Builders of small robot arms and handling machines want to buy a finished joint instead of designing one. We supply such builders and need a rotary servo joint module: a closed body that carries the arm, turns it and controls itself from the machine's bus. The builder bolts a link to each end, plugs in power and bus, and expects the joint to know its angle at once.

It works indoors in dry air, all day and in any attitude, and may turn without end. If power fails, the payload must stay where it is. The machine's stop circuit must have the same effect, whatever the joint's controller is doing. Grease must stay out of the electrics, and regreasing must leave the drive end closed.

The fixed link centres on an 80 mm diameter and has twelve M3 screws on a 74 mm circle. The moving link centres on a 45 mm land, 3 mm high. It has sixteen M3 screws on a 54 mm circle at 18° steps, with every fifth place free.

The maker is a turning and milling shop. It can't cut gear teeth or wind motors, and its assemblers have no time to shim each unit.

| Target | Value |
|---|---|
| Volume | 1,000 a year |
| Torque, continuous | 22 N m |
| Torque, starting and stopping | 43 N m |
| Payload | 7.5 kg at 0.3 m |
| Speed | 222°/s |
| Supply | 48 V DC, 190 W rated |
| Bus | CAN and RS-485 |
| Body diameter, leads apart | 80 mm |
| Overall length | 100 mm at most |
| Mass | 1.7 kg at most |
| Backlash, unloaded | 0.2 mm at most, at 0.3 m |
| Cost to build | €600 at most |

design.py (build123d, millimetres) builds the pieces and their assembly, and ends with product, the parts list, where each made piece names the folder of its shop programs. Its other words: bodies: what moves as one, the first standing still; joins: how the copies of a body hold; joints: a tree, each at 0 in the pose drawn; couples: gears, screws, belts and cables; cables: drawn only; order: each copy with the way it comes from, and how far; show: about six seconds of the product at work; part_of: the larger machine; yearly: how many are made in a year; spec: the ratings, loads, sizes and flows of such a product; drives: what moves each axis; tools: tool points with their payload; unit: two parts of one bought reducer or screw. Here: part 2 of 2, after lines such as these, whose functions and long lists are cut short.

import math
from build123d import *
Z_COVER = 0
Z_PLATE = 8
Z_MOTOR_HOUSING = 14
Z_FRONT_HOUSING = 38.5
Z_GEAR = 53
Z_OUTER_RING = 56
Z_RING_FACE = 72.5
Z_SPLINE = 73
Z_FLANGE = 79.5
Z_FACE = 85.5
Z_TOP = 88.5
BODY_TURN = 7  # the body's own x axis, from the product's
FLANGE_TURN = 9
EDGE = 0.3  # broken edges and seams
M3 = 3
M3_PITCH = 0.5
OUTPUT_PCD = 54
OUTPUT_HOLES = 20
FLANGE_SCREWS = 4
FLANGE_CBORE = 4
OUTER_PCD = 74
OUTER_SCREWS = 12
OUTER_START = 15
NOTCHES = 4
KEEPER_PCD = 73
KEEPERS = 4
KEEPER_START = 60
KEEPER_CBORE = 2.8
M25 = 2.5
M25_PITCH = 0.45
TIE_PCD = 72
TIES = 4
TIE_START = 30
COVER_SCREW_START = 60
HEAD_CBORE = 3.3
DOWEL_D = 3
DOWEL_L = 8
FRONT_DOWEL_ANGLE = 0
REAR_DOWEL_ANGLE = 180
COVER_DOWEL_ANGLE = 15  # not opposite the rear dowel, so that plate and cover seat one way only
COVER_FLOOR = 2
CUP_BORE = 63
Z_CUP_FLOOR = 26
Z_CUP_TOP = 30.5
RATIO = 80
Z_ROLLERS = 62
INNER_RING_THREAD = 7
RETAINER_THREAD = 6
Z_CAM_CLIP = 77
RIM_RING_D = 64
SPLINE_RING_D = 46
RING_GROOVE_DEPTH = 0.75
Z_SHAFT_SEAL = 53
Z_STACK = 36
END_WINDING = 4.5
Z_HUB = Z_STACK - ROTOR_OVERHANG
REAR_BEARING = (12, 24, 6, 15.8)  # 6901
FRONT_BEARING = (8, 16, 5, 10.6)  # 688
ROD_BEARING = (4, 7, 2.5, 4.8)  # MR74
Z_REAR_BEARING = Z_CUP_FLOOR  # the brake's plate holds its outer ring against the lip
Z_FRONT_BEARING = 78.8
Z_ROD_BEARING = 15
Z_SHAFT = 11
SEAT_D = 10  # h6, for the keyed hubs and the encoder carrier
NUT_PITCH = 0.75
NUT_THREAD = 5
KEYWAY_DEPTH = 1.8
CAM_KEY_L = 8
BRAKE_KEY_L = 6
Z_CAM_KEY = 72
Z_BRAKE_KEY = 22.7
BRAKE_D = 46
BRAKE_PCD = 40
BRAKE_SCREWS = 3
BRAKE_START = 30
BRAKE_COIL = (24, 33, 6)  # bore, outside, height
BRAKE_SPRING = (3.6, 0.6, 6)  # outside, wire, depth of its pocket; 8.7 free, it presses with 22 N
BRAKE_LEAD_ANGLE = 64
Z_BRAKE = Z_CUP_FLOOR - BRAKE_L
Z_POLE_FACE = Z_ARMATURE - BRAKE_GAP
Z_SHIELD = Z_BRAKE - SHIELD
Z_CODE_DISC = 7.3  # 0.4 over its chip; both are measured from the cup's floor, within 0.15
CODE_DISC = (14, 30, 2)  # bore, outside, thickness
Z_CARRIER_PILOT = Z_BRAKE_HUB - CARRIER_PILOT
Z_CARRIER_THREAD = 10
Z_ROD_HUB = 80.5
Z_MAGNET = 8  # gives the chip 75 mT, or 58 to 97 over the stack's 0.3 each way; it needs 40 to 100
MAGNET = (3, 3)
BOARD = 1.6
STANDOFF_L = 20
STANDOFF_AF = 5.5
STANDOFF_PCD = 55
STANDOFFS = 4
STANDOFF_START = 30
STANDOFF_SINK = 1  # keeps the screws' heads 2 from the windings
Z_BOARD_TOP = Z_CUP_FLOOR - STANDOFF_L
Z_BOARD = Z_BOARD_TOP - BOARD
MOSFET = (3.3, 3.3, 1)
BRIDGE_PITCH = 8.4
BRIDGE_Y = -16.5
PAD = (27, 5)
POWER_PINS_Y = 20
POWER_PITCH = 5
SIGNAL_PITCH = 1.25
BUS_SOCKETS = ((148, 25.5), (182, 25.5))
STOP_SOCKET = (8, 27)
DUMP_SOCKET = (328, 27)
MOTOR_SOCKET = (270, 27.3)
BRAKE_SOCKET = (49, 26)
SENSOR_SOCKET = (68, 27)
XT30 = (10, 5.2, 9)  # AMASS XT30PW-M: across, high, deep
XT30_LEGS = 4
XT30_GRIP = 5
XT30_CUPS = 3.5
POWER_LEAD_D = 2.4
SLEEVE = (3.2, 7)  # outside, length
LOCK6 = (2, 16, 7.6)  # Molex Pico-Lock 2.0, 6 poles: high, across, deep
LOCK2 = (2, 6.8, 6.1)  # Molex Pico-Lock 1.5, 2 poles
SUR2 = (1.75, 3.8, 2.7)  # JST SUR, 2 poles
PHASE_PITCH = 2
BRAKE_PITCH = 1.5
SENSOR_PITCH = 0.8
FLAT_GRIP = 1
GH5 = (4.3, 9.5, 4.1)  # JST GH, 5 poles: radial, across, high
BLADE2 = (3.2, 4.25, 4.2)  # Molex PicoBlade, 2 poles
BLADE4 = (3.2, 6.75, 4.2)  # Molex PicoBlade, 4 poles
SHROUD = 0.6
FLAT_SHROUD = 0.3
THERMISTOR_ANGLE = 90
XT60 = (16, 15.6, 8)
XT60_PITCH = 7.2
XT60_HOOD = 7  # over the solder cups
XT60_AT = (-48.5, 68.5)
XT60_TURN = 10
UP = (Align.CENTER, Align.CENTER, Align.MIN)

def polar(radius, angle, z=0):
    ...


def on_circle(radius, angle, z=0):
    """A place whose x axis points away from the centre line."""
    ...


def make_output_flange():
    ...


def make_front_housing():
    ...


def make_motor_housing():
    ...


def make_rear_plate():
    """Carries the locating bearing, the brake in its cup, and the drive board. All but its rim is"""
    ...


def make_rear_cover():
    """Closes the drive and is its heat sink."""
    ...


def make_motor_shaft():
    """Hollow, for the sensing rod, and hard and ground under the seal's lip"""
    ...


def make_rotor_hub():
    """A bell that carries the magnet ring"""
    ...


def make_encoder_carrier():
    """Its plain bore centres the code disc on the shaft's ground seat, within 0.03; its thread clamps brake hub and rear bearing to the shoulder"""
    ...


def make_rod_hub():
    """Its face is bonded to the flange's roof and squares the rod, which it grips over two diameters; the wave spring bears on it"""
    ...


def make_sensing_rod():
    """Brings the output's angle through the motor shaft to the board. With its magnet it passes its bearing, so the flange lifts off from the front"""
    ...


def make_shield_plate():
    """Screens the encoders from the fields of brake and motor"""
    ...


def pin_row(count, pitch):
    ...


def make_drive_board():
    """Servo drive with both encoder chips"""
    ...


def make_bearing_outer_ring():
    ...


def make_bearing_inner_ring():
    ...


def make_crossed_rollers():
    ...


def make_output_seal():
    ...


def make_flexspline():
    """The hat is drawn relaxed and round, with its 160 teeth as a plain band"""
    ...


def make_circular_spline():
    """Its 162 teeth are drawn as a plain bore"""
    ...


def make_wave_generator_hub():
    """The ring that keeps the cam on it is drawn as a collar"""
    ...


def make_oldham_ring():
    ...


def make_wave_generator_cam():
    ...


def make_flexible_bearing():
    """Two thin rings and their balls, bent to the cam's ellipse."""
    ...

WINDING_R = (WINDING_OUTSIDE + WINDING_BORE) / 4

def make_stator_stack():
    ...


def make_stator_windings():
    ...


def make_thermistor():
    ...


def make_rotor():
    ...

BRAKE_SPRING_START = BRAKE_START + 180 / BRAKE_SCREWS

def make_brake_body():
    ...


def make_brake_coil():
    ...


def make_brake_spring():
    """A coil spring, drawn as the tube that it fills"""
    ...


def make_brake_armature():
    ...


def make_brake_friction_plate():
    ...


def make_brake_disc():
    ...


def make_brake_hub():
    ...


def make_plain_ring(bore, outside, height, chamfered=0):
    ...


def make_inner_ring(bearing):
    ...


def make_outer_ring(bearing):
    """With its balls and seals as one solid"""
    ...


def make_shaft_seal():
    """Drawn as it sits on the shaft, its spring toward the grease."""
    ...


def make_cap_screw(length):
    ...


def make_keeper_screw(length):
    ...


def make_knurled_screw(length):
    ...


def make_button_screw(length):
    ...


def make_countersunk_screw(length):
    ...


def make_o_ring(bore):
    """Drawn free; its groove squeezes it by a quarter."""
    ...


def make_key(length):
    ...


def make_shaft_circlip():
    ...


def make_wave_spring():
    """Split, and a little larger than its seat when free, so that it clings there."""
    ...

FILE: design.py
def make_standoff():
    with BuildPart() as standoff:
        Cylinder(0.59 * STANDOFF_AF, STANDOFF_L, align=UP)
        chamfer(standoff.edges().filter_by(GeomType.CIRCLE), 0.08 * STANDOFF_AF)
        with BuildSketch():
            RegularPolygon(STANDOFF_AF / 2, 6, major_radius=False, rotation=30)
        extrude(amount=STANDOFF_L, mode=Mode.INTERSECT)
        Hole(M3 / 2)
    return standoff.part


def make_block(*size):
    with BuildPart() as block:
        Box(*size, align=UP)
    return block.part


# ---------------------------------------------------------------- bought: sockets and plugs; a socket stands on z = 0 and opens upward

def keyed_mouth(size, inset):
    """A connector's outline; two cut corners key it."""
    with BuildSketch(mode=Mode.PRIVATE) as mouth:
        Rectangle(size[0] - 2 * inset, size[1] - 2 * inset)
        chamfer(mouth.vertices().group_by(Axis.X)[0], min(0.8, size[0] / 4))
    return mouth.sketch


def make_socket(size, poles, pitch, pin_d, legs=0, shroud=SHROUD):
    mouth = Pos(0, 0, size[2]) * keyed_mouth(size, shroud)
    with BuildPart() as socket:
        Box(*size, align=UP)
        extrude(mouth, amount=2 * shroud - size[2], mode=Mode.SUBTRACT)
        with Locations(*[(0, y, -legs) for y in pin_row(poles, pitch)]):
            Cylinder(pin_d / 2, legs + size[2] - shroud, align=UP)
    return socket.part


def make_plug(size, poles, pitch, pin_d, grip, shroud=SHROUD):
    nose = Pos(0, 0, size[2]) * keyed_mouth(size, shroud + 0.02)
    with BuildPart() as plug:
        with Locations((0, 0, size[2])):
            Box(size[0], size[1] - 2 * (SHROUD - shroud), grip, align=UP)
        extrude(nose, amount=2 * shroud - size[2])
        with Locations(*[(0, y) for y in pin_row(poles, pitch)]):
            Cylinder(pin_d / 2, size[2], align=UP, mode=Mode.SUBTRACT)
    return plug.part


def make_flat_socket(size, poles, pitch):
    return make_socket(size, poles, pitch, pitch / 4, shroud=FLAT_SHROUD)


def make_flat_plug(size, poles, pitch):
    return make_plug(size, poles, pitch, pitch / 4, FLAT_GRIP, FLAT_SHROUD)


XT30_UPRIGHT = (XT30[1], XT30[0], XT30[2])


def make_power_socket():
    """It lies on its side, on the face at +x; the legs bend down into the board."""
    housing = make_socket(XT30_UPRIGHT, 2, POWER_PITCH, 1.8, XT30_LEGS + 1)
    with BuildPart() as socket:
        add(housing)
        with Locations(*[(0, y, -XT30_LEGS) for y in pin_row(2, POWER_PITCH)]):
            Cylinder(0.8, XT30[1] / 2 + BOARD + 1, rotation=(0, 90, 0), align=UP)
    return socket.part


def make_power_plug():
    housing = make_plug(XT30_UPRIGHT, 2, POWER_PITCH, 1.8, XT30_GRIP)
    with BuildPart() as plug:
        add(housing)
        with Locations(*[(0, y, XT30[2] + XT30_GRIP) for y in pin_row(2, POWER_PITCH)]):  # solder cups
            Cylinder(POWER_LEAD_D / 2, XT30_CUPS, align=UP)
    return plug.part


def make_supply_plug():
    """XT60: the mouth looks toward -x, the leads leave toward +x."""
    length, width, height = XT60
    with BuildPart() as plug:
        for inset, start, depth, mode in ((0, -length / 2, length, Mode.ADD), (1, -length / 2, length / 2, Mode.SUBTRACT), (0.5, length / 2, XT60_HOOD, Mode.ADD)):
            with BuildSketch(Plane.YZ.offset(start)) as shape:
                with Locations((0, height / 2)):
                    Rectangle(width - 2 * inset, height - 2 * inset)
                chamfer(shape.vertices().group_by(Axis.X)[-1], 2.5 - inset / 2)
            extrude(amount=depth, mode=mode)
        with Locations(*[(0, y, height / 2) for y in pin_row(2, XT60_PITCH)]):
            Cylinder(1.75, length / 2 - 1, rotation=(0, -90, 0), align=UP)
            with Locations((length / 2 + XT60_HOOD, 0, 0)):
                Cylinder(1.3, XT60_HOOD / 2, rotation=(0, -90, 0), align=UP, mode=Mode.SUBTRACT)
    return plug.part


# ---------------------------------------------------------------- places

BODY = Rot(0, 0, BODY_TURN)
OUTPUT = Rot(0, 0, FLANGE_TURN)
FLIP = Rot(180, 0, 0)
POWER_SOCKET_AT = Location(Plane((0, POWER_PINS_Y + XT30_LEGS, Z_BOARD_TOP + XT30[1] / 2), x_dir=(0, 0, -1), z_dir=(0, 1, 0)))
SUPPLY_PLUG_AT = Location((*XT60_AT, 0), (0, 0, XT60_TURN))
MOSFET_X = pin_row(6, BRIDGE_PITCH / 2)


def at(z):
    return BODY * Pos(0, 0, z)


def round_body(pcd, count, start, z):
    return [at(z) * place for place in PolarLocations(pcd / 2, count, start)]


def standing(socket):
    """On the board's rear face, open to the rear."""
    return BODY * on_circle(socket[1], socket[0], Z_BOARD) * FLIP


def lying(socket, size):
    """On the board's rear face, open outward."""
    return BODY * on_circle(socket[1] - size[2], socket[0], Z_BOARD - size[0] / 2) * Rot(0, 90, 0)


def key_at(z):
    return at(z) * Pos(SEAT_D / 2 - KEYWAY_DEPTH, 0, 0) * Rot(0, 90, 0)


def dowel_at(angle, z):
    return at(z - DOWEL_L / 2) * Pos(polar(TIE_PCD / 2, angle))


if __name__ == "__main__":
    outer_screw, flange_screw = make_knurled_screw(25), make_knurled_screw(14)
    tie_screw, cover_screw, retaining_screw = (make_cap_screw(length) for length in (35, 10, 8))
    brake_screw, board_screw, standoff_screw = make_button_screw(20), make_button_screw(6), make_countersunk_screw(8)
    dowel, standoff, spring, mosfet = make_plain_ring(0, DOWEL_D, DOWEL_L, EDGE), make_standoff(), make_brake_spring(), make_block(*MOSFET)
    bus_socket, sleeve, keeper_screw = make_socket(GH5, 5, SIGNAL_PITCH, 0.4), make_plain_ring(POWER_LEAD_D, *SLEEVE), make_keeper_screw(20)
    assembly = Compound(children=[
        at(Z_MOTOR_HOUSING) * make_motor_housing(),  # Motor housing-1
        at(Z_FRONT_HOUSING) * make_front_housing(),  # Front housing-1
        at(Z_PLATE) * make_rear_plate(),  # Rear plate-1
        at(Z_COVER) * make_rear_cover(),  # Rear cover-1
        dowel_at(FRONT_DOWEL_ANGLE, Z_FRONT_HOUSING) * dowel,  # Dowel-1
        dowel_at(REAR_DOWEL_ANGLE, Z_MOTOR_HOUSING) * dowel,  # Dowel-2
        dowel_at(COVER_DOWEL_ANGLE, Z_PLATE) * dowel,  # Dowel-3
        *[place * FLIP * tie_screw for place in round_body(TIE_PCD, TIES, TIE_START, Z_PLATE + HEAD_CBORE)],  # Tie screw
        *[place * FLIP * cover_screw for place in round_body(TIE_PCD, TIES, COVER_SCREW_START, HEAD_CBORE)],  # Cover screw
        at(Z_GEAR) * make_flexspline(),  # Flexspline-1
        at(Z_GEAR) * make_bearing_outer_ring(),  # Output bearing outer ring-1
        at(Z_GEAR) * make_crossed_rollers(),  # Crossed rollers-1
        at(Z_GEAR) * make_output_seal(),  # Output seal-1
        OUTPUT * Pos(0, 0, Z_GEAR) * make_bearing_inner_ring(),  # Output bearing inner ring-1
        OUTPUT * Pos(0, 0, Z_GEAR) * make_circular_spline(),  # Circular spline-1
        at(Z_GEAR) * make_wave_generator_hub(),  # Wave generator hub-1
        at(Z_GEAR) * make_oldham_ring(),  # Oldham ring-1
        at(Z_GEAR) * make_wave_generator_cam(),  # Wave generator cam-1
        at(Z_GEAR) * make_flexible_bearing(),  # Flexible bearing-1
        *[place * FLIP * retaining_screw for place in round_body(OUTER_PCD, NOTCHES, 0, Z_GEAR)],  # Retaining screw
        *[place * FLIP * keeper_screw for place in round_body(KEEPER_PCD, KEEPERS, KEEPER_START, Z_FRONT_HOUSING + KEEPER_CBORE)],  # Keeper screw
        *[place * outer_screw for place in round_body(OUTER_PCD, OUTER_SCREWS, OUTER_START, Z_RING_FACE)],  # Outer screw
        at(Z_GEAR + RING_GROOVE_DEPTH / 2) * make_o_ring(RIM_RING_D),  # Rim O-ring-1
        at(Z_FLANGE - RING_GROOVE_DEPTH / 2) * make_o_ring(SPLINE_RING_D),  # Flange O-ring-1
        OUTPUT * Pos(0, 0, Z_FLANGE) * make_output_flange(),  # Output flange-1
        *[OUTPUT * Pos(0, 0, Z_FACE - FLANGE_CBORE) * place * flange_screw for place in PolarLocations(OUTPUT_PCD / 2, FLANGE_SCREWS)],  # Flange screw
        at(Z_STACK) * make_stator_stack(),  # Stator stack-1
        at(Z_STACK) * make_stator_windings(),  # Stator windings-1
        at(Z_STACK) * make_thermistor(),  # Winding thermistor-1
        at(Z_STACK) * make_rotor(),  # Rotor-1
        at(Z_HUB) * make_rotor_hub(),  # Rotor hub-1
        at(Z_SHAFT) * make_motor_shaft(),  # Motor shaft-1
        at(Z_SHAFT_SEAL) * make_shaft_seal(),  # Shaft seal-1
        key_at(Z_CAM_KEY) * make_key(CAM_KEY_L),  # Cam key-1
        key_at(Z_BRAKE_KEY) * make_key(BRAKE_KEY_L),  # Brake key-1
        at(Z_CAM_CLIP) * make_shaft_circlip(),  # Cam circlip-1
        at(Z_REAR_BEARING) * make_inner_ring(REAR_BEARING),  # Rear bearing inner ring-1
        at(Z_REAR_BEARING) * make_outer_ring(REAR_BEARING),  # Rear bearing outer ring-1
        at(Z_FRONT_BEARING) * make_inner_ring(FRONT_BEARING),  # Front bearing inner ring-1
        at(Z_FRONT_BEARING) * make_outer_ring(FRONT_BEARING),  # Front bearing outer ring-1
        at(Z_FRONT_BEARING + FRONT_BEARING[2]) * make_wave_spring(),  # Wave spring-1
        at(Z_ROD_BEARING) * make_inner_ring(ROD_BEARING),  # Rod bearing inner ring-1
        at(Z_ROD_BEARING) * make_outer_ring(ROD_BEARING),  # Rod bearing outer ring-1
        at(Z_BRAKE) * make_brake_body(),  # Brake body-1
        at(Z_BRAKE) * make_brake_coil(),  # Brake coil-1
        *[place * spring for place in round_body(BRAKE_PCD, BRAKE_SCREWS, BRAKE_SPRING_START, Z_POLE_FACE - BRAKE_SPRING[2])],  # Brake spring
        at(Z_BRAKE) * make_brake_armature(),  # Brake armature-1
        at(Z_BRAKE) * make_brake_disc(),  # Brake disc-1
        at(Z_BRAKE) * make_brake_friction_plate(),  # Brake friction plate-1
        at(Z_BRAKE) * make_brake_hub(),  # Brake hub-1
        at(Z_SHIELD) * make_shield_plate(),  # Shield plate-1
        *[place * FLIP * brake_screw for place in round_body(BRAKE_PCD, BRAKE_SCREWS, BRAKE_START, Z_SHIELD)],  # Brake screw
        at(Z_CODE_DISC) * make_encoder_carrier(),  # Encoder carrier-1
        at(Z_CODE_DISC) * make_plain_ring(*CODE_DISC),  # Code disc-1
        at(Z_ROD_HUB) * make_rod_hub(),  # Rod hub-1
        at(Z_MAGNET) * make_sensing_rod(),  # Sensing rod-1
        at(Z_MAGNET) * make_plain_ring(0, *MAGNET, 0.2),  # Output magnet-1
        *[place * standoff for place in round_body(STANDOFF_PCD, STANDOFFS, STANDOFF_START, Z_BOARD_TOP)],  # Standoff
        *[place * standoff_screw for place in round_body(STANDOFF_PCD, STANDOFFS, STANDOFF_START, Z_CUP_TOP - STANDOFF_SINK)],  # Standoff screw
        at(Z_BOARD) * make_drive_board(),  # Drive board-1
        *[place * FLIP * board_screw for place in round_body(STANDOFF_PCD, STANDOFFS, STANDOFF_START, Z_BOARD)],  # Board screw
        *[at(Z_BOARD - MOSFET[2]) * Pos(x, BRIDGE_Y) * mosfet for x in MOSFET_X],  # MOSFET
        at(COVER_FLOOR) * Pos(0, BRIDGE_Y) * make_block(*PAD, Z_BOARD - MOSFET[2] - COVER_FLOOR),  # Thermal pad-1
        BODY * POWER_SOCKET_AT * make_power_socket(),  # Power socket-1
        BODY * POWER_SOCKET_AT * make_power_plug(),  # Power plug-1
        *[BODY * POWER_SOCKET_AT * Pos(0, y, XT30[2] + XT30_GRIP) * sleeve for y in pin_row(2, POWER_PITCH)],  # Lead sleeve
        lying(MOTOR_SOCKET, LOCK6) * make_flat_socket(LOCK6, 6, PHASE_PITCH),  # Motor socket-1
        lying(MOTOR_SOCKET, LOCK6) * make_flat_plug(LOCK6, 6, PHASE_PITCH),  # Motor plug-1
        lying(BRAKE_SOCKET, LOCK2) * make_flat_socket(LOCK2, 2, BRAKE_PITCH),  # Brake socket-1
        lying(BRAKE_SOCKET, LOCK2) * make_flat_plug(LOCK2, 2, BRAKE_PITCH),  # Brake plug-1
        lying(SENSOR_SOCKET, SUR2) * make_flat_socket(SUR2, 2, SENSOR_PITCH),  # Thermistor socket-1
        lying(SENSOR_SOCKET, SUR2) * make_flat_plug(SUR2, 2, SENSOR_PITCH),  # Thermistor plug-1
        *[standing(socket) * bus_socket for socket in BUS_SOCKETS],  # Bus socket
        standing(STOP_SOCKET) * make_socket(BLADE2, 2, SIGNAL_PITCH, 0.4, BOARD + 0.7),  # Stop socket-1
        standing(DUMP_SOCKET) * make_socket(BLADE4, 4, SIGNAL_PITCH, 0.4, BOARD + 0.7),  # Resistor socket-1
        SUPPLY_PLUG_AT * make_supply_plug(),  # Supply plug-1
    ])


# ---------------------------------------------------------------- the product

def copies(name, count):
    return [f"{name}-{k + 1}" for k in range(count)]


def one(*names):
    return [f"{name}-1" for name in names]


def female(points, depth, d=M3, pitch=M3_PITCH):
    return [{"male": False, "d": d, "pitch": pitch, "from": [x, y, z], "to": [x, y, z + depth]} for x, y, z in points]


def bought(name, material, finish, grams, **more):
    return {"bought": name, "material": material, "finish": finish, "grams": grams, **more}


def way_point(place, point, heading):
    """A point of a lead, with its heading, both given in a place's own axes."""
    start = (place * Pos(point)).position
    return ["housing", list(start), list((place * Pos(Vector(point) + Vector(heading))).position - start)]


def round_cup(radius, angle, z, heading):
    """A point of a lead inside the cup; heading: outward, anticlockwise, up."""
    return way_point(BODY * on_circle(radius, angle, z), (0, 0, 0), heading)


def by_socket(socket, radius, across, z, heading):
    """A point of a lead, in the axes of the socket that it runs to."""
    return way_point(BODY * Rot(0, 0, socket[0]), (radius, across, z), heading)


def round_board(socket, size, across, bend):
    """A lead comes down through the board's notch and bends inward into its plug."""
    back, z = socket[1] + FLAT_GRIP, Z_BOARD - size[0] / 2
    return [by_socket(socket, back + bend, across, z + bend, BELOW), by_socket(socket, back, across, z, (-1, 0, 0))]


# The leads run down by the cup's wall, 9 or more from the code disc, and are plugged in sight once the board is screwed on.
# Their bows give the 5 mm that a plug needs to go in or out
ABOVE, BELOW = [0, 0, 1], [0, 0, -1]
Z_WINDING_END = Z_STACK - END_WINDING
Z_BRAKE_LEADS = Z_POLE_FACE - 1.5
PHASE_LEAD_D, BRAKE_LEAD_D, SENSOR_LEAD_D = 1.3, 0.9, 0.4
phase_leads = [
    {"d": PHASE_LEAD_D, "finish": finish, "through": [
        by_socket(MOTOR_SOCKET, WINDING_R, across - 1, Z_WINDING_END, BELOW), by_socket(MOTOR_SOCKET, WINDING_R, across - 1, Z_CUP_FLOOR, BELOW),
        by_socket(MOTOR_SOCKET, BRAKE_D / 2 + PHASE_LEAD_D, across, Z_POLE_FACE, BELOW), *round_board(MOTOR_SOCKET, LOCK6, across, 4)]}
    for across, finish in zip(pin_row(6, PHASE_PITCH), [f"{colour} rubber" for colour in ("yellow", "green", "blue") for _ in range(2)])]
thermistor_leads = [
    {"d": SENSOR_LEAD_D, "finish": "white rubber", "through": [
        *[round_cup(WINDING_R + across, THERMISTOR_ANGLE, z, BELOW) for z in (Z_WINDING_END - 1, Z_CUP_FLOOR)],
        round_cup(CUP_BORE / 2 - 3 + across, THERMISTOR_ANGLE - 6, Z_BRAKE + 4, (0, -1, -0.6)), *round_board(SENSOR_SOCKET, SUR2, across, 2)]}
    for across in pin_row(2, SENSOR_PITCH)]
brake_leads = [
    {"d": BRAKE_LEAD_D, "finish": finish, "through": [
        *[way_point(BODY * on_circle(d / 2, BRAKE_LEAD_ANGLE, Z_BRAKE_LEADS), (0, across, 0), (1, 0, 0)) for d in (BRAKE_COIL[1], BRAKE_D)],
        round_cup(BRAKE_PCD / 2 + 8 + across, BRAKE_LEAD_ANGLE - 10, Z_BRAKE_LEADS, (0, -1, -0.3)),
        by_socket(BRAKE_SOCKET, BRAKE_PCD / 2 + 9, across - 2, Z_BRAKE + 1, BELOW), *round_board(BRAKE_SOCKET, LOCK2, across, 3)]}
    for across, finish in zip(pin_row(2, BRAKE_PITCH), ("red rubber", "black rubber"))]
power_leads = [
    {"d": POWER_LEAD_D, "finish": finish, "through": [
        *[way_point(BODY * POWER_SOCKET_AT, (0, near, XT30[2] + XT30_GRIP + out), ABOVE) for out in (XT30_CUPS, SLEEVE[1])],
        *[way_point(SUPPLY_PLUG_AT, (XT60[0] / 2 + out, -far, XT60[2] / 2), (-1, 0, 0)) for out in (XT60_HOOD + 2, XT60_HOOD / 2)]]}
    for near, far, finish in zip(pin_row(2, POWER_PITCH), pin_row(2, XT60_PITCH), ("black rubber", "red rubber"))]

GEAR = "strain wave reducer, hat type unit 17 with crossed roller bearing and Oldham coupling, 80 to 1, 22 N m"  # ordered with the keeper screws' holes
MOTOR = "frameless torque motor 60 x 10, bore 33, 48 V, 5.5 A, 0.5 N m, with thermistor"  # ordered without its Hall board
BRAKE = "spring-applied brake 0.6 N m, 48 V 7 W, bore 10, 46 x 14"  # a slim type; its sizes are estimated, to be checked with its maker
ALUMINIUM = "aluminium 6061-T6"
BLACK = "#2c2c31 anodised aluminium"
OUTWARD = list(polar(1, BODY_TURN))
BEHIND = list(polar(1, BODY_TURN + 90))
ROD_BEARING_NAME = "ball bearing MR74 2RS, 4 x 7 x 2.5"
NUT = {"d": SEAT_D, "pitch": NUT_PITCH}
WAVE_GENERATOR = ("Wave generator hub", "Oldham ring", "Wave generator cam", "Flexible bearing")
INNER_PLUGS = (("Motor", MOTOR_SOCKET), ("Brake", BRAKE_SOCKET), ("Thermistor", SENSOR_SOCKET))
REAR_FACE_PARTS = copies("MOSFET", 6) + copies("Bus socket", 2) + one("Motor socket", "Brake socket", "Thermistor socket", "Stop socket", "Resistor socket")

product = {
    "name": "80 strain wave servo joint module",
    "yearly": 1000,
    "part_of": "robot arm",
    "pieces": {
        "Output flange": {"folder": "output_flange", "material": ALUMINIUM, "finish": "aluminium"},
        "Front housing": {"folder": "front_housing", "material": ALUMINIUM, "finish": BLACK},
        "Motor housing": {"folder": "motor_housing", "material": ALUMINIUM, "finish": BLACK},
        "Rear plate": {"folder": "rear_plate", "material": ALUMINIUM, "finish": BLACK},
        "Rear cover": {"folder": "rear_cover", "material": ALUMINIUM, "finish": BLACK},
        "Motor shaft": {"folder": "motor_shaft", "material": "alloy steel 42CrMo4", "finish": "blackened steel", "threads": [{"male": True, **NUT, "from": [0, 0, 0], "to": [0, 0, NUT_THREAD]}]},
        "Rotor hub": {"folder": "rotor_hub", "material": "free-cutting steel 11SMnPb30", "finish": "blackened steel"},
        "Encoder carrier": {"folder": "encoder_carrier", "material": ALUMINIUM, "finish": "aluminium",
                            "threads": [{"male": False, **NUT, "from": [0, 0, Z_CARRIER_PILOT - Z_CODE_DISC], "to": [0, 0, Z_CARRIER_THREAD - Z_CODE_DISC]}]},
        "Rod hub": {"folder": "rod_hub", "material": "free-cutting steel 11SMnPb30", "finish": "blackened steel"},
        "Sensing rod": {"folder": "sensing_rod", "material": "stainless steel 303", "finish": "stainless steel"},
        "Shield plate": {"folder": "shield_plate", "material": "steel DC01", "finish": "zinc steel"},
        "Drive board": {"folder": "drive_board", "material": "FR4", "finish": "green"},
        "Flexspline": bought(GEAR, "alloy steel", "bright steel", 59),
        "Output bearing outer ring": bought(GEAR, "bearing steel", "blackened steel", 219, threads=female(
            [polar(OUTER_PCD / 2, k * 360 / NOTCHES, Z_OUTER_RING - Z_GEAR) for k in range(NOTCHES)], RETAINER_THREAD) + female(
            [polar(KEEPER_PCD / 2, KEEPER_START + k * 360 / KEEPERS, Z_OUTER_RING - Z_GEAR) for k in range(KEEPERS)], RETAINER_THREAD, M25, M25_PITCH)),
        "Crossed rollers": bought(GEAR, "bearing steel", "bright steel", 26),
        "Output seal": bought(GEAR, "rubber FKM", "#421f15 rubber", 4),
        "Output bearing inner ring": bought(GEAR, "bearing steel", "blackened steel", 114, threads=female(
            [polar(OUTPUT_PCD / 2, k * 360 / OUTPUT_HOLES, Z_SPLINE - Z_GEAR) for k in range(OUTPUT_HOLES)], -INNER_RING_THREAD)),
        "Circular spline": bought(GEAR, "ductile iron", "grey steel", 55),
        "Wave generator hub": bought(GEAR, "alloy steel", "bright steel", 15),
        "Oldham ring": bought(GEAR, "sintered steel", "grey steel", 6),
        "Wave generator cam": bought(GEAR, "alloy steel", "bright steel", 19),
        "Flexible bearing": bought(GEAR, "bearing steel", "bright steel", 18),
        "Stator stack": bought(MOTOR, "laminated silicon steel", "steel", 68),
        "Stator windings": bought(MOTOR, "copper, potted", "copper", 70),
        "Winding thermistor": bought(MOTOR, "NTC 10k in epoxy", "black plastic", 0.02),
        "Rotor": bought(MOTOR, "steel ring with neodymium magnets", "nickel", 54),
        "Brake body": bought(BRAKE, "mild steel S235", "zinc steel", 64),
        "Brake coil": bought(BRAKE, "copper, potted", "copper", 14),
        "Brake spring": bought(BRAKE, "spring steel", "bright steel", 0.1),
        "Brake armature": bought(BRAKE, "mild steel S235", "grey steel", 21),
        "Brake disc": bought(BRAKE, "friction lining", "black plastic", 4),
        "Brake friction plate": bought(BRAKE, "mild steel S235", "grey steel", 16),
        "Brake hub": bought(BRAKE, "steel C45", "bright steel", 6),
        # The ball bearings are the sealed types, greased for life.
        "Rear bearing inner ring": {"bought": "BEARING 6901"},
        "Rear bearing outer ring": {"bought": "BEARING 6901"},
        "Front bearing inner ring": {"bought": "BEARING 688"},
        "Front bearing outer ring": {"bought": "BEARING 688"},
        "Rod bearing inner ring": bought(ROD_BEARING_NAME, "bearing steel", "bright steel", 0.1),
        "Rod bearing outer ring": bought(ROD_BEARING_NAME, "bearing steel", "bright steel", 0.2),
        "Shaft seal": bought("rotary shaft seal 15 x 26 x 7, type A, fkm", "rubber FKM", "#421f15 rubber", 5.5),
        "Cam circlip": bought("shaft circlip DIN 471 10 x 1, groove 9.6 x 1.1", "spring steel", "blackened spring steel", 0.4),
        "Wave spring": bought("split wave spring washer for a 16 bore, 16 x 13.2 x 0.2, 15 N at 1.5", "spring steel", "bright steel", 0.1, flexible=True),
        "Cam key": bought("parallel key DIN6885 A 3 x 3 x 8, steel C45", "steel C45", "bright steel", 0.5),
        "Brake key": bought("parallel key DIN6885 A 3 x 3 x 6, steel C45", "steel C45", "bright steel", 0.4),
        "Rim O-ring": {"bought": "ORING 64x1", "material": "rubber NBR", "finish": "black rubber"},
        "Flange O-ring": {"bought": "ORING 46x1", "material": "rubber NBR", "finish": "black rubber"},
        "Dowel": {"bought": "ISO2338 3x8"},
        # Every screw goes in with thread locker.
        "Outer screw": {"bought": "ISO4762 M3x25", "finish": "blackened steel"},
        "Flange screw": {"bought": "ISO4762 M3x14", "finish": "blackened steel"},
        "Retaining screw": {"bought": "ISO4762 M3x8", "finish": "stainless steel"},
        "Keeper screw": {"bought": "ISO4762 M2.5x20", "finish": "blackened steel"},
        "Tie screw": {"bought": "ISO4762 M3x35", "finish": "blackened steel"},
        "Cover screw": {"bought": "ISO4762 M3x10", "finish": "blackened steel"},
        "Brake screw": {"bought": "ISO7380 M3x20"},
        "Board screw": {"bought": "ISO7380 M3x6"},
        "Standoff screw": {"bought": "ISO10642 M3x8"},
        "Standoff": bought("hexagon standoff M3 x 20, female-female, 5.5 across flats, brass", "brass", "brass", 3.5,
                           threads=female([(0, 0, 0)], STANDOFF_L / 2) + female([(0, 0, STANDOFF_L)], -STANDOFF_L / 2)),
        "Code disc": bought("magnetic code disc 30 x 14 x 2, two tracks, 32 and 31 pole pairs, 18 bit", "ferrite on steel", "dark grey plastic", 6),
        "Output magnet": {"bought": "MAGNET 3x3", "finish": "nickel"},  # magnetised across its diameter
        "MOSFET": bought("MOSFET CSD19537Q3, 100 V, 12 milliohm, 3.3 x 3.3", "epoxy and copper", "black plastic", 0.04),
        "Thermal pad": bought("thermal gap pad 27 x 5 x 2, 3 W/mK", "silicone", "light blue rubber", 0.7),
        # Sockets and plugs have their makers' pitch and about their outline, without ribs and catches
        "Power socket": bought("XT30PW-M board socket, 2 poles, 15 A", "PA6", "#f0c020 plastic", 1.2),
        "Power plug": bought("XT30U-F cable plug, 2 poles, 15 A", "PA6", "#f0c020 plastic", 1.1),
        "Lead sleeve": bought("heat-shrink sleeve 4.8, adhesive lined, cut to 7", "polyolefin", "black plastic", 0.03),
        "Supply plug": bought("XT60H-M cable plug with hood, 2 poles, 30 A", "PA6", "#f0c020 plastic", 4),
        "Motor socket": bought("Molex Pico-Lock 2.0 board socket 205338, 6 poles, 4.5 A a pole", "PA6", "black plastic", 0.4),
        "Motor plug": bought("Molex Pico-Lock 2.0 cable plug, 6 poles, 4.5 A a pole", "PA6", "black plastic", 0.3),
        "Brake socket": bought("Molex Pico-Lock 1.5 board socket 504050, 2 poles, 2 A", "PA6", "black plastic", 0.1),
        "Brake plug": bought("Molex Pico-Lock 1.5 cable plug, 2 poles, 2 A", "PA6", "black plastic", 0.1),
        "Thermistor socket": bought("JST SUR board socket, 2 poles, 0.5 A", "PA6", "white plastic", 0.02),
        "Thermistor plug": bought("JST SUR cable plug, 2 poles, 0.5 A", "PA6", "white plastic", 0.02),
        "Stop socket": bought("Molex PicoBlade board socket 53047, 2 poles, 125 V, 1 A", "PA6", "white plastic", 0.1),
        "Resistor socket": bought("Molex PicoBlade board socket 53047, 4 poles, 125 V, 1 A a pole", "PA6", "white plastic", 0.1),
        "Bus socket": bought("JST GH board socket, 5 poles, 1 A, CAN and RS-485", "PA6", "white plastic", 0.2),
    },
    "bodies": {
        "housing": one("Motor housing"),
        "output": one("Output flange", "Circular spline", "Output bearing inner ring", "Flange O-ring", "Front bearing outer ring", "Wave spring",
                      "Rod hub", "Sensing rod", "Rod bearing inner ring", "Output magnet") + copies("Flange screw", FLANGE_SCREWS),
        "rotor": one("Motor shaft", "Rotor hub", "Rotor", "Cam key", *WAVE_GENERATOR, "Cam circlip", "Front bearing inner ring",
                     "Rear bearing inner ring", "Rod bearing outer ring", "Brake key", "Brake hub", "Brake disc", "Encoder carrier", "Code disc"),
    },
    "joins": [
        ["Stator stack-1", "Motor housing-1", "glue"],
        ["Rotor-1", "Rotor hub-1", "glue"],
        ["Rotor hub-1", "Motor shaft-1", "press"],
        ["Dowel-1", "Motor housing-1", "press"],
        ["Dowel-2", "Motor housing-1", "press"],
        ["Dowel-3", "Rear cover-1", "press"],
        ["Shaft seal-1", "Front housing-1", "press"],
        ["Front bearing inner ring-1", "Motor shaft-1", "press"],
        ["Rear bearing inner ring-1", "Motor shaft-1", "press"],
        ["Rod bearing outer ring-1", "Motor shaft-1", "glue"],  # retaining compound: a press would pinch so thin a ring
        ["Cam circlip-1", "Motor shaft-1", "snap"],
        ["Sensing rod-1", "Rod hub-1", "press"],  # to its shoulder
        ["Rod hub-1", "Output flange-1", "glue"],  # over 250 mm2, and the wave spring presses it on its seat
        ["Output magnet-1", "Sensing rod-1", "glue"],
        ["Code disc-1", "Encoder carrier-1", "glue"],
        ["Encoder carrier-1", "Motor shaft-1", "glue"],  # screwed tight with thread locker, and comes off again
        ["Thermal pad-1", "Rear cover-1", "glue"],  # sticks by its own tack, and is drawn squeezed from 2 to 1.4
        *[[sleeve, "Power plug-1", "glue"] for sleeve in copies("Lead sleeve", 2)],
        *[[part, "Drive board-1", "solder"] for part in REAR_FACE_PARTS + one("Power socket")],
        ["Power plug-1", "Power socket-1", "press"],  # plugged by hand, held by sprung contacts
        *[[f"{lead} plug-1", f"{lead} socket-1", "press"] for lead, _ in INNER_PLUGS],  # plugged by hand, held by their catches
    ],
    "joints": [
        {"name": "output", "type": "hinge", "on": "housing", "moves": "output", "at": [0, 0, Z_ROLLERS], "axis": [0, 0, 1]},
        {"name": "rotor", "type": "hinge", "on": "housing", "moves": "rotor", "at": [0, 0, Z_REAR_BEARING + REAR_BEARING[2] / 2], "axis": [0, 0, 1]},
    ],
    # With the flexspline held, the circular spline turns the motor's way, once in RATIO + 1 turns.
    # The flexible bearing doesn't touch the circular spline: it presses the flexspline's teeth into it
    "couples": [{"follows": "rotor", "drive": "output", "ratio": RATIO + 1, "between": ["Flexible bearing-1", "Circular spline-1"], "unit": True}],
    # (0.5 N m less 0.03 for the shaft seal) x 81 x 70% is 27 N m; the gear is rated 22, and 43 to start and stop. 3000 rpm / 81 is 222 degrees a second.
    # The brake holds 49 N m; the rated load, less the gear's loss of a third, asks 0.18 of its 0.6 N m.
    "drives": [{"joint": "output", "by": ["Stator stack-1", "Rotor-1"], "rated": 22, "peak": 43, "speed": 222, "brake": True}],
    # The rated torque holds 7.5 kg at 0.3 m from a level axis, which leaves 21 N m to speed up; with no arm it is listed on the flange
    "tools": [{"on": "Output flange-1", "at": [0, 0, Z_TOP], "payload_kg": 7.5}],

    # Rails
    #   48 V, 4 A rated and 8 A peak: the machine's supply, XT60, power lead (2 x 0.8 mm2), XT30 socket J1, fuse F1, surge clamp D1.
    #     The link is ten 10 uF 100 V ceramics, 30 uF at 48 V; each carries 0.55 A of the 5.5 A ripple at peak current, and bears 3.
    #     D1 is a 5 kW type: it takes the lead's ringing with these ceramics when a live supply is plugged or switched on.
    #   Stop line, 48 V, 0.17 A: the machine's supply through the stop button's opening contact, socket J7, fuse F2.
    #     It alone feeds the gate driver and the brake coil, so opening it blocks the bridge and closes the brake, whatever the link or the controller does.
    #     The gate driver and its 10 uF lie behind 22 ohm, which limits the inrush when the button is released.
    #   5 V, 0.3 A: step-down converter U3 from 48 V; feeds the motor encoder, comparator U9 and U4.
    #   3.3 V, 0.15 A: regulator U4; feeds controller U1, the output encoder and both transceivers.
    # Loads and inputs
    #   Motor, 5.5 A rated and 8.5 A peak: gate driver U2 and Q1 to Q6, socket J2, two poles and two leads (0.34 mm2) a phase through the rear plate's slot.
    #   Brake, 48 V 0.15 A: Q7 lifts it and holds it at half duty, Q8 in series opens with the drive's enable, and the controller tests each by a sense line;
    #     diode D2, socket J3, two leads inside the cup. The coil bears the full 48 V for good.
    #   Braking resistor, 27 ohm 100 W, in the machine beside its supply: socket J8, chopper Q9, which U9 switches on at 54 V and off at 52.5 V without the controller.
    #     It takes 108 W at 2 A; lowering the rated load at full speed returns 57 W. D1 begins at 56.7 V, and only clips surges.
    #   Winding thermistor: socket J4, two leads through a hole of their own. Motor encoder U5 and output encoder U6 sit on the board.
    #   CAN (U7) and RS-485 (U8): sockets J5 and J6, in the rear face like J7 and J8; TVS arrays D4 and D5 clamp both pairs at the sockets.
    #     A pull-down keeps U8's driver off while the controller is in reset.
    "cables": phase_leads + thermistor_leads + brake_leads + power_leads,
    "order": [
        {"put": one("Motor housing")},
        {"put": ["Dowel-1"], "from": ABOVE, "travel": 15},
        {"put": ["Dowel-2"], "from": BELOW, "travel": 10},
        {"put": one("Stator stack", "Stator windings", "Winding thermistor"), "from": ABOVE, "travel": 25},
        {"group": "rear end", "steps": [
            {"put": one("Rear plate")},
            {"put": one("Rear bearing inner ring", "Rear bearing outer ring"), "from": BELOW, "travel": 30},
            {"put": copies("Standoff", STANDOFFS), "from": BELOW, "travel": 25},
            {"put": copies("Standoff screw", STANDOFFS), "from": ABOVE, "travel": 20}]},
        {"put": ["@rear end"], "from": BELOW, "travel": 30},  # the stator's flat plugs drop through their ways, in sight through the empty bore
        {"group": "shaft", "steps": [
            {"put": one("Motor shaft")},
            {"put": one("Rotor hub"), "from": ABOVE, "travel": 55},
            {"put": one("Rotor"), "from": BELOW, "travel": 40},
            {"put": one("Rod bearing inner ring", "Rod bearing outer ring"), "from": BELOW, "travel": 12}]},
        {"put": ["@shaft"], "from": ABOVE, "travel": 45},  # pressed in with an anvil under the bearing's inner ring
        {"put": one("Cam key"), "from": OUTWARD, "travel": 45},
        {"group": "gear", "steps": [
            {"put": one("Flexspline", "Output bearing outer ring", "Crossed rollers", "Output bearing inner ring", "Output seal", "Circular spline")},
            {"put": copies("Retaining screw", NOTCHES), "from": BELOW, "travel": 12},
            {"put": one("Rim O-ring"), "from": BELOW, "travel": 8}]},
        {"group": "front end", "steps": [
            {"put": one("Front housing")},
            {"put": one("Shaft seal"), "from": ABOVE, "travel": 12},
            {"put": ["@gear"], "from": ABOVE, "travel": 15},
            {"put": copies("Keeper screw", KEEPERS), "from": BELOW, "travel": 28},
            {"put": copies("Outer screw", OUTER_SCREWS), "from": ABOVE, "travel": 40}]},
        {"put": ["@front end"], "from": ABOVE, "travel": 50},
        {"put": copies("Tie screw", TIES), "from": BELOW, "travel": 45},
        {"put": one("Brake key"), "path": [[2 * v for v in OUTWARD], [0, 0, -30]]},
        {"put": one("Brake hub"), "from": BELOW, "travel": 30},
        {"put": one("Brake body", "Brake coil", "Brake armature", "Brake disc", "Brake friction plate") + copies("Brake spring", BRAKE_SCREWS), "from": BELOW, "travel": 25},
        {"put": one("Shield plate"), "from": BELOW, "travel": 12},
        {"put": copies("Brake screw", BRAKE_SCREWS), "from": BELOW, "travel": 30},
        {"put": one("Encoder carrier"), "from": BELOW, "travel": 20},
        {"put": one("Code disc"), "from": BELOW, "travel": 8},
        {"put": one(*WAVE_GENERATOR), "from": ABOVE, "travel": 22},  # turned to and fro as it spreads the flexspline
        {"put": one("Cam circlip"), "from": ABOVE, "travel": 12},
        {"put": one("Front bearing inner ring", "Front bearing outer ring"), "from": ABOVE, "travel": 10},
        {"put": one("Flange O-ring"), "from": ABOVE, "travel": 10},
        {"group": "rod", "steps": [
            {"put": one("Sensing rod")},
            {"put": one("Rod hub"), "from": ABOVE, "travel": 10},
            {"put": one("Output magnet"), "from": BELOW, "travel": 6}]},
        {"group": "flange", "steps": [
            {"put": one("Output flange")},
            {"put": ["@rod"], "from": BELOW, "travel": 15},
            {"put": one("Wave spring"), "from": BELOW, "travel": 80}]},
        {"put": ["@flange"], "from": ABOVE, "travel": 80},
        {"put": copies("Flange screw", FLANGE_SCREWS), "from": ABOVE, "travel": 25},
        {"group": "drive", "steps": [
            {"put": one("Drive board")},
            {"put": REAR_FACE_PARTS, "from": BELOW, "travel": 8},
            {"put": one("Power socket"), "from": ABOVE, "travel": 10}]},
        {"put": ["@drive"], "from": BELOW, "travel": 20},
        {"put": copies("Board screw", STANDOFFS), "from": BELOW, "travel": 12},
        *[{"put": one(f"{lead} plug"), "from": list(polar(1, BODY_TURN + angle)), "travel": 15} for lead, (angle, _) in INNER_PLUGS],
        {"group": "power lead", "steps": [
            {"put": one("Power plug")},
            {"put": copies("Lead sleeve", 2), "from": BEHIND, "travel": 10}]},
        {"put": ["@power lead"], "from": BEHIND, "travel": 20},
        {"group": "cover", "steps": [
            {"put": one("Rear cover")},
            {"put": ["Dowel-3"], "from": ABOVE, "travel": 8},
            {"put": one("Thermal pad"), "from": ABOVE, "travel": 12}]},
        {"put": ["@cover"], "from": BELOW, "travel": 15},
        {"put": copies("Cover screw", TIES), "from": BELOW, "travel": 16},
        {"put": one("Supply plug"), "from": ABOVE, "travel": 15},
    ],
    "show": [
        {"move": {"output": 180}, "seconds": 1.5},
        {"move": {"output": -90}, "seconds": 2},
        {"move": {"output": 360}, "seconds": 2.5, "steady": True},
    ],
    "spec": {"grams": 1360, "volts": 48, "watts": 190,
             # The next link's 16 screws share the torque with the flange's four. The link before goes under the twelve outer screws,
             # longer by its thickness, and is the heat sink that the rated torque needs. While they are out, the keeper screws hold the gear
             # with 4 x 1.2 kN against 0.4 kN from O-ring and wave spring.
             "mates": [["Output flange-1", "PCD 54"], ["Output bearing outer ring-1", "PCD 74"]],
             "loads": [{"joint": "output", "newton_metres": 43}]},
}
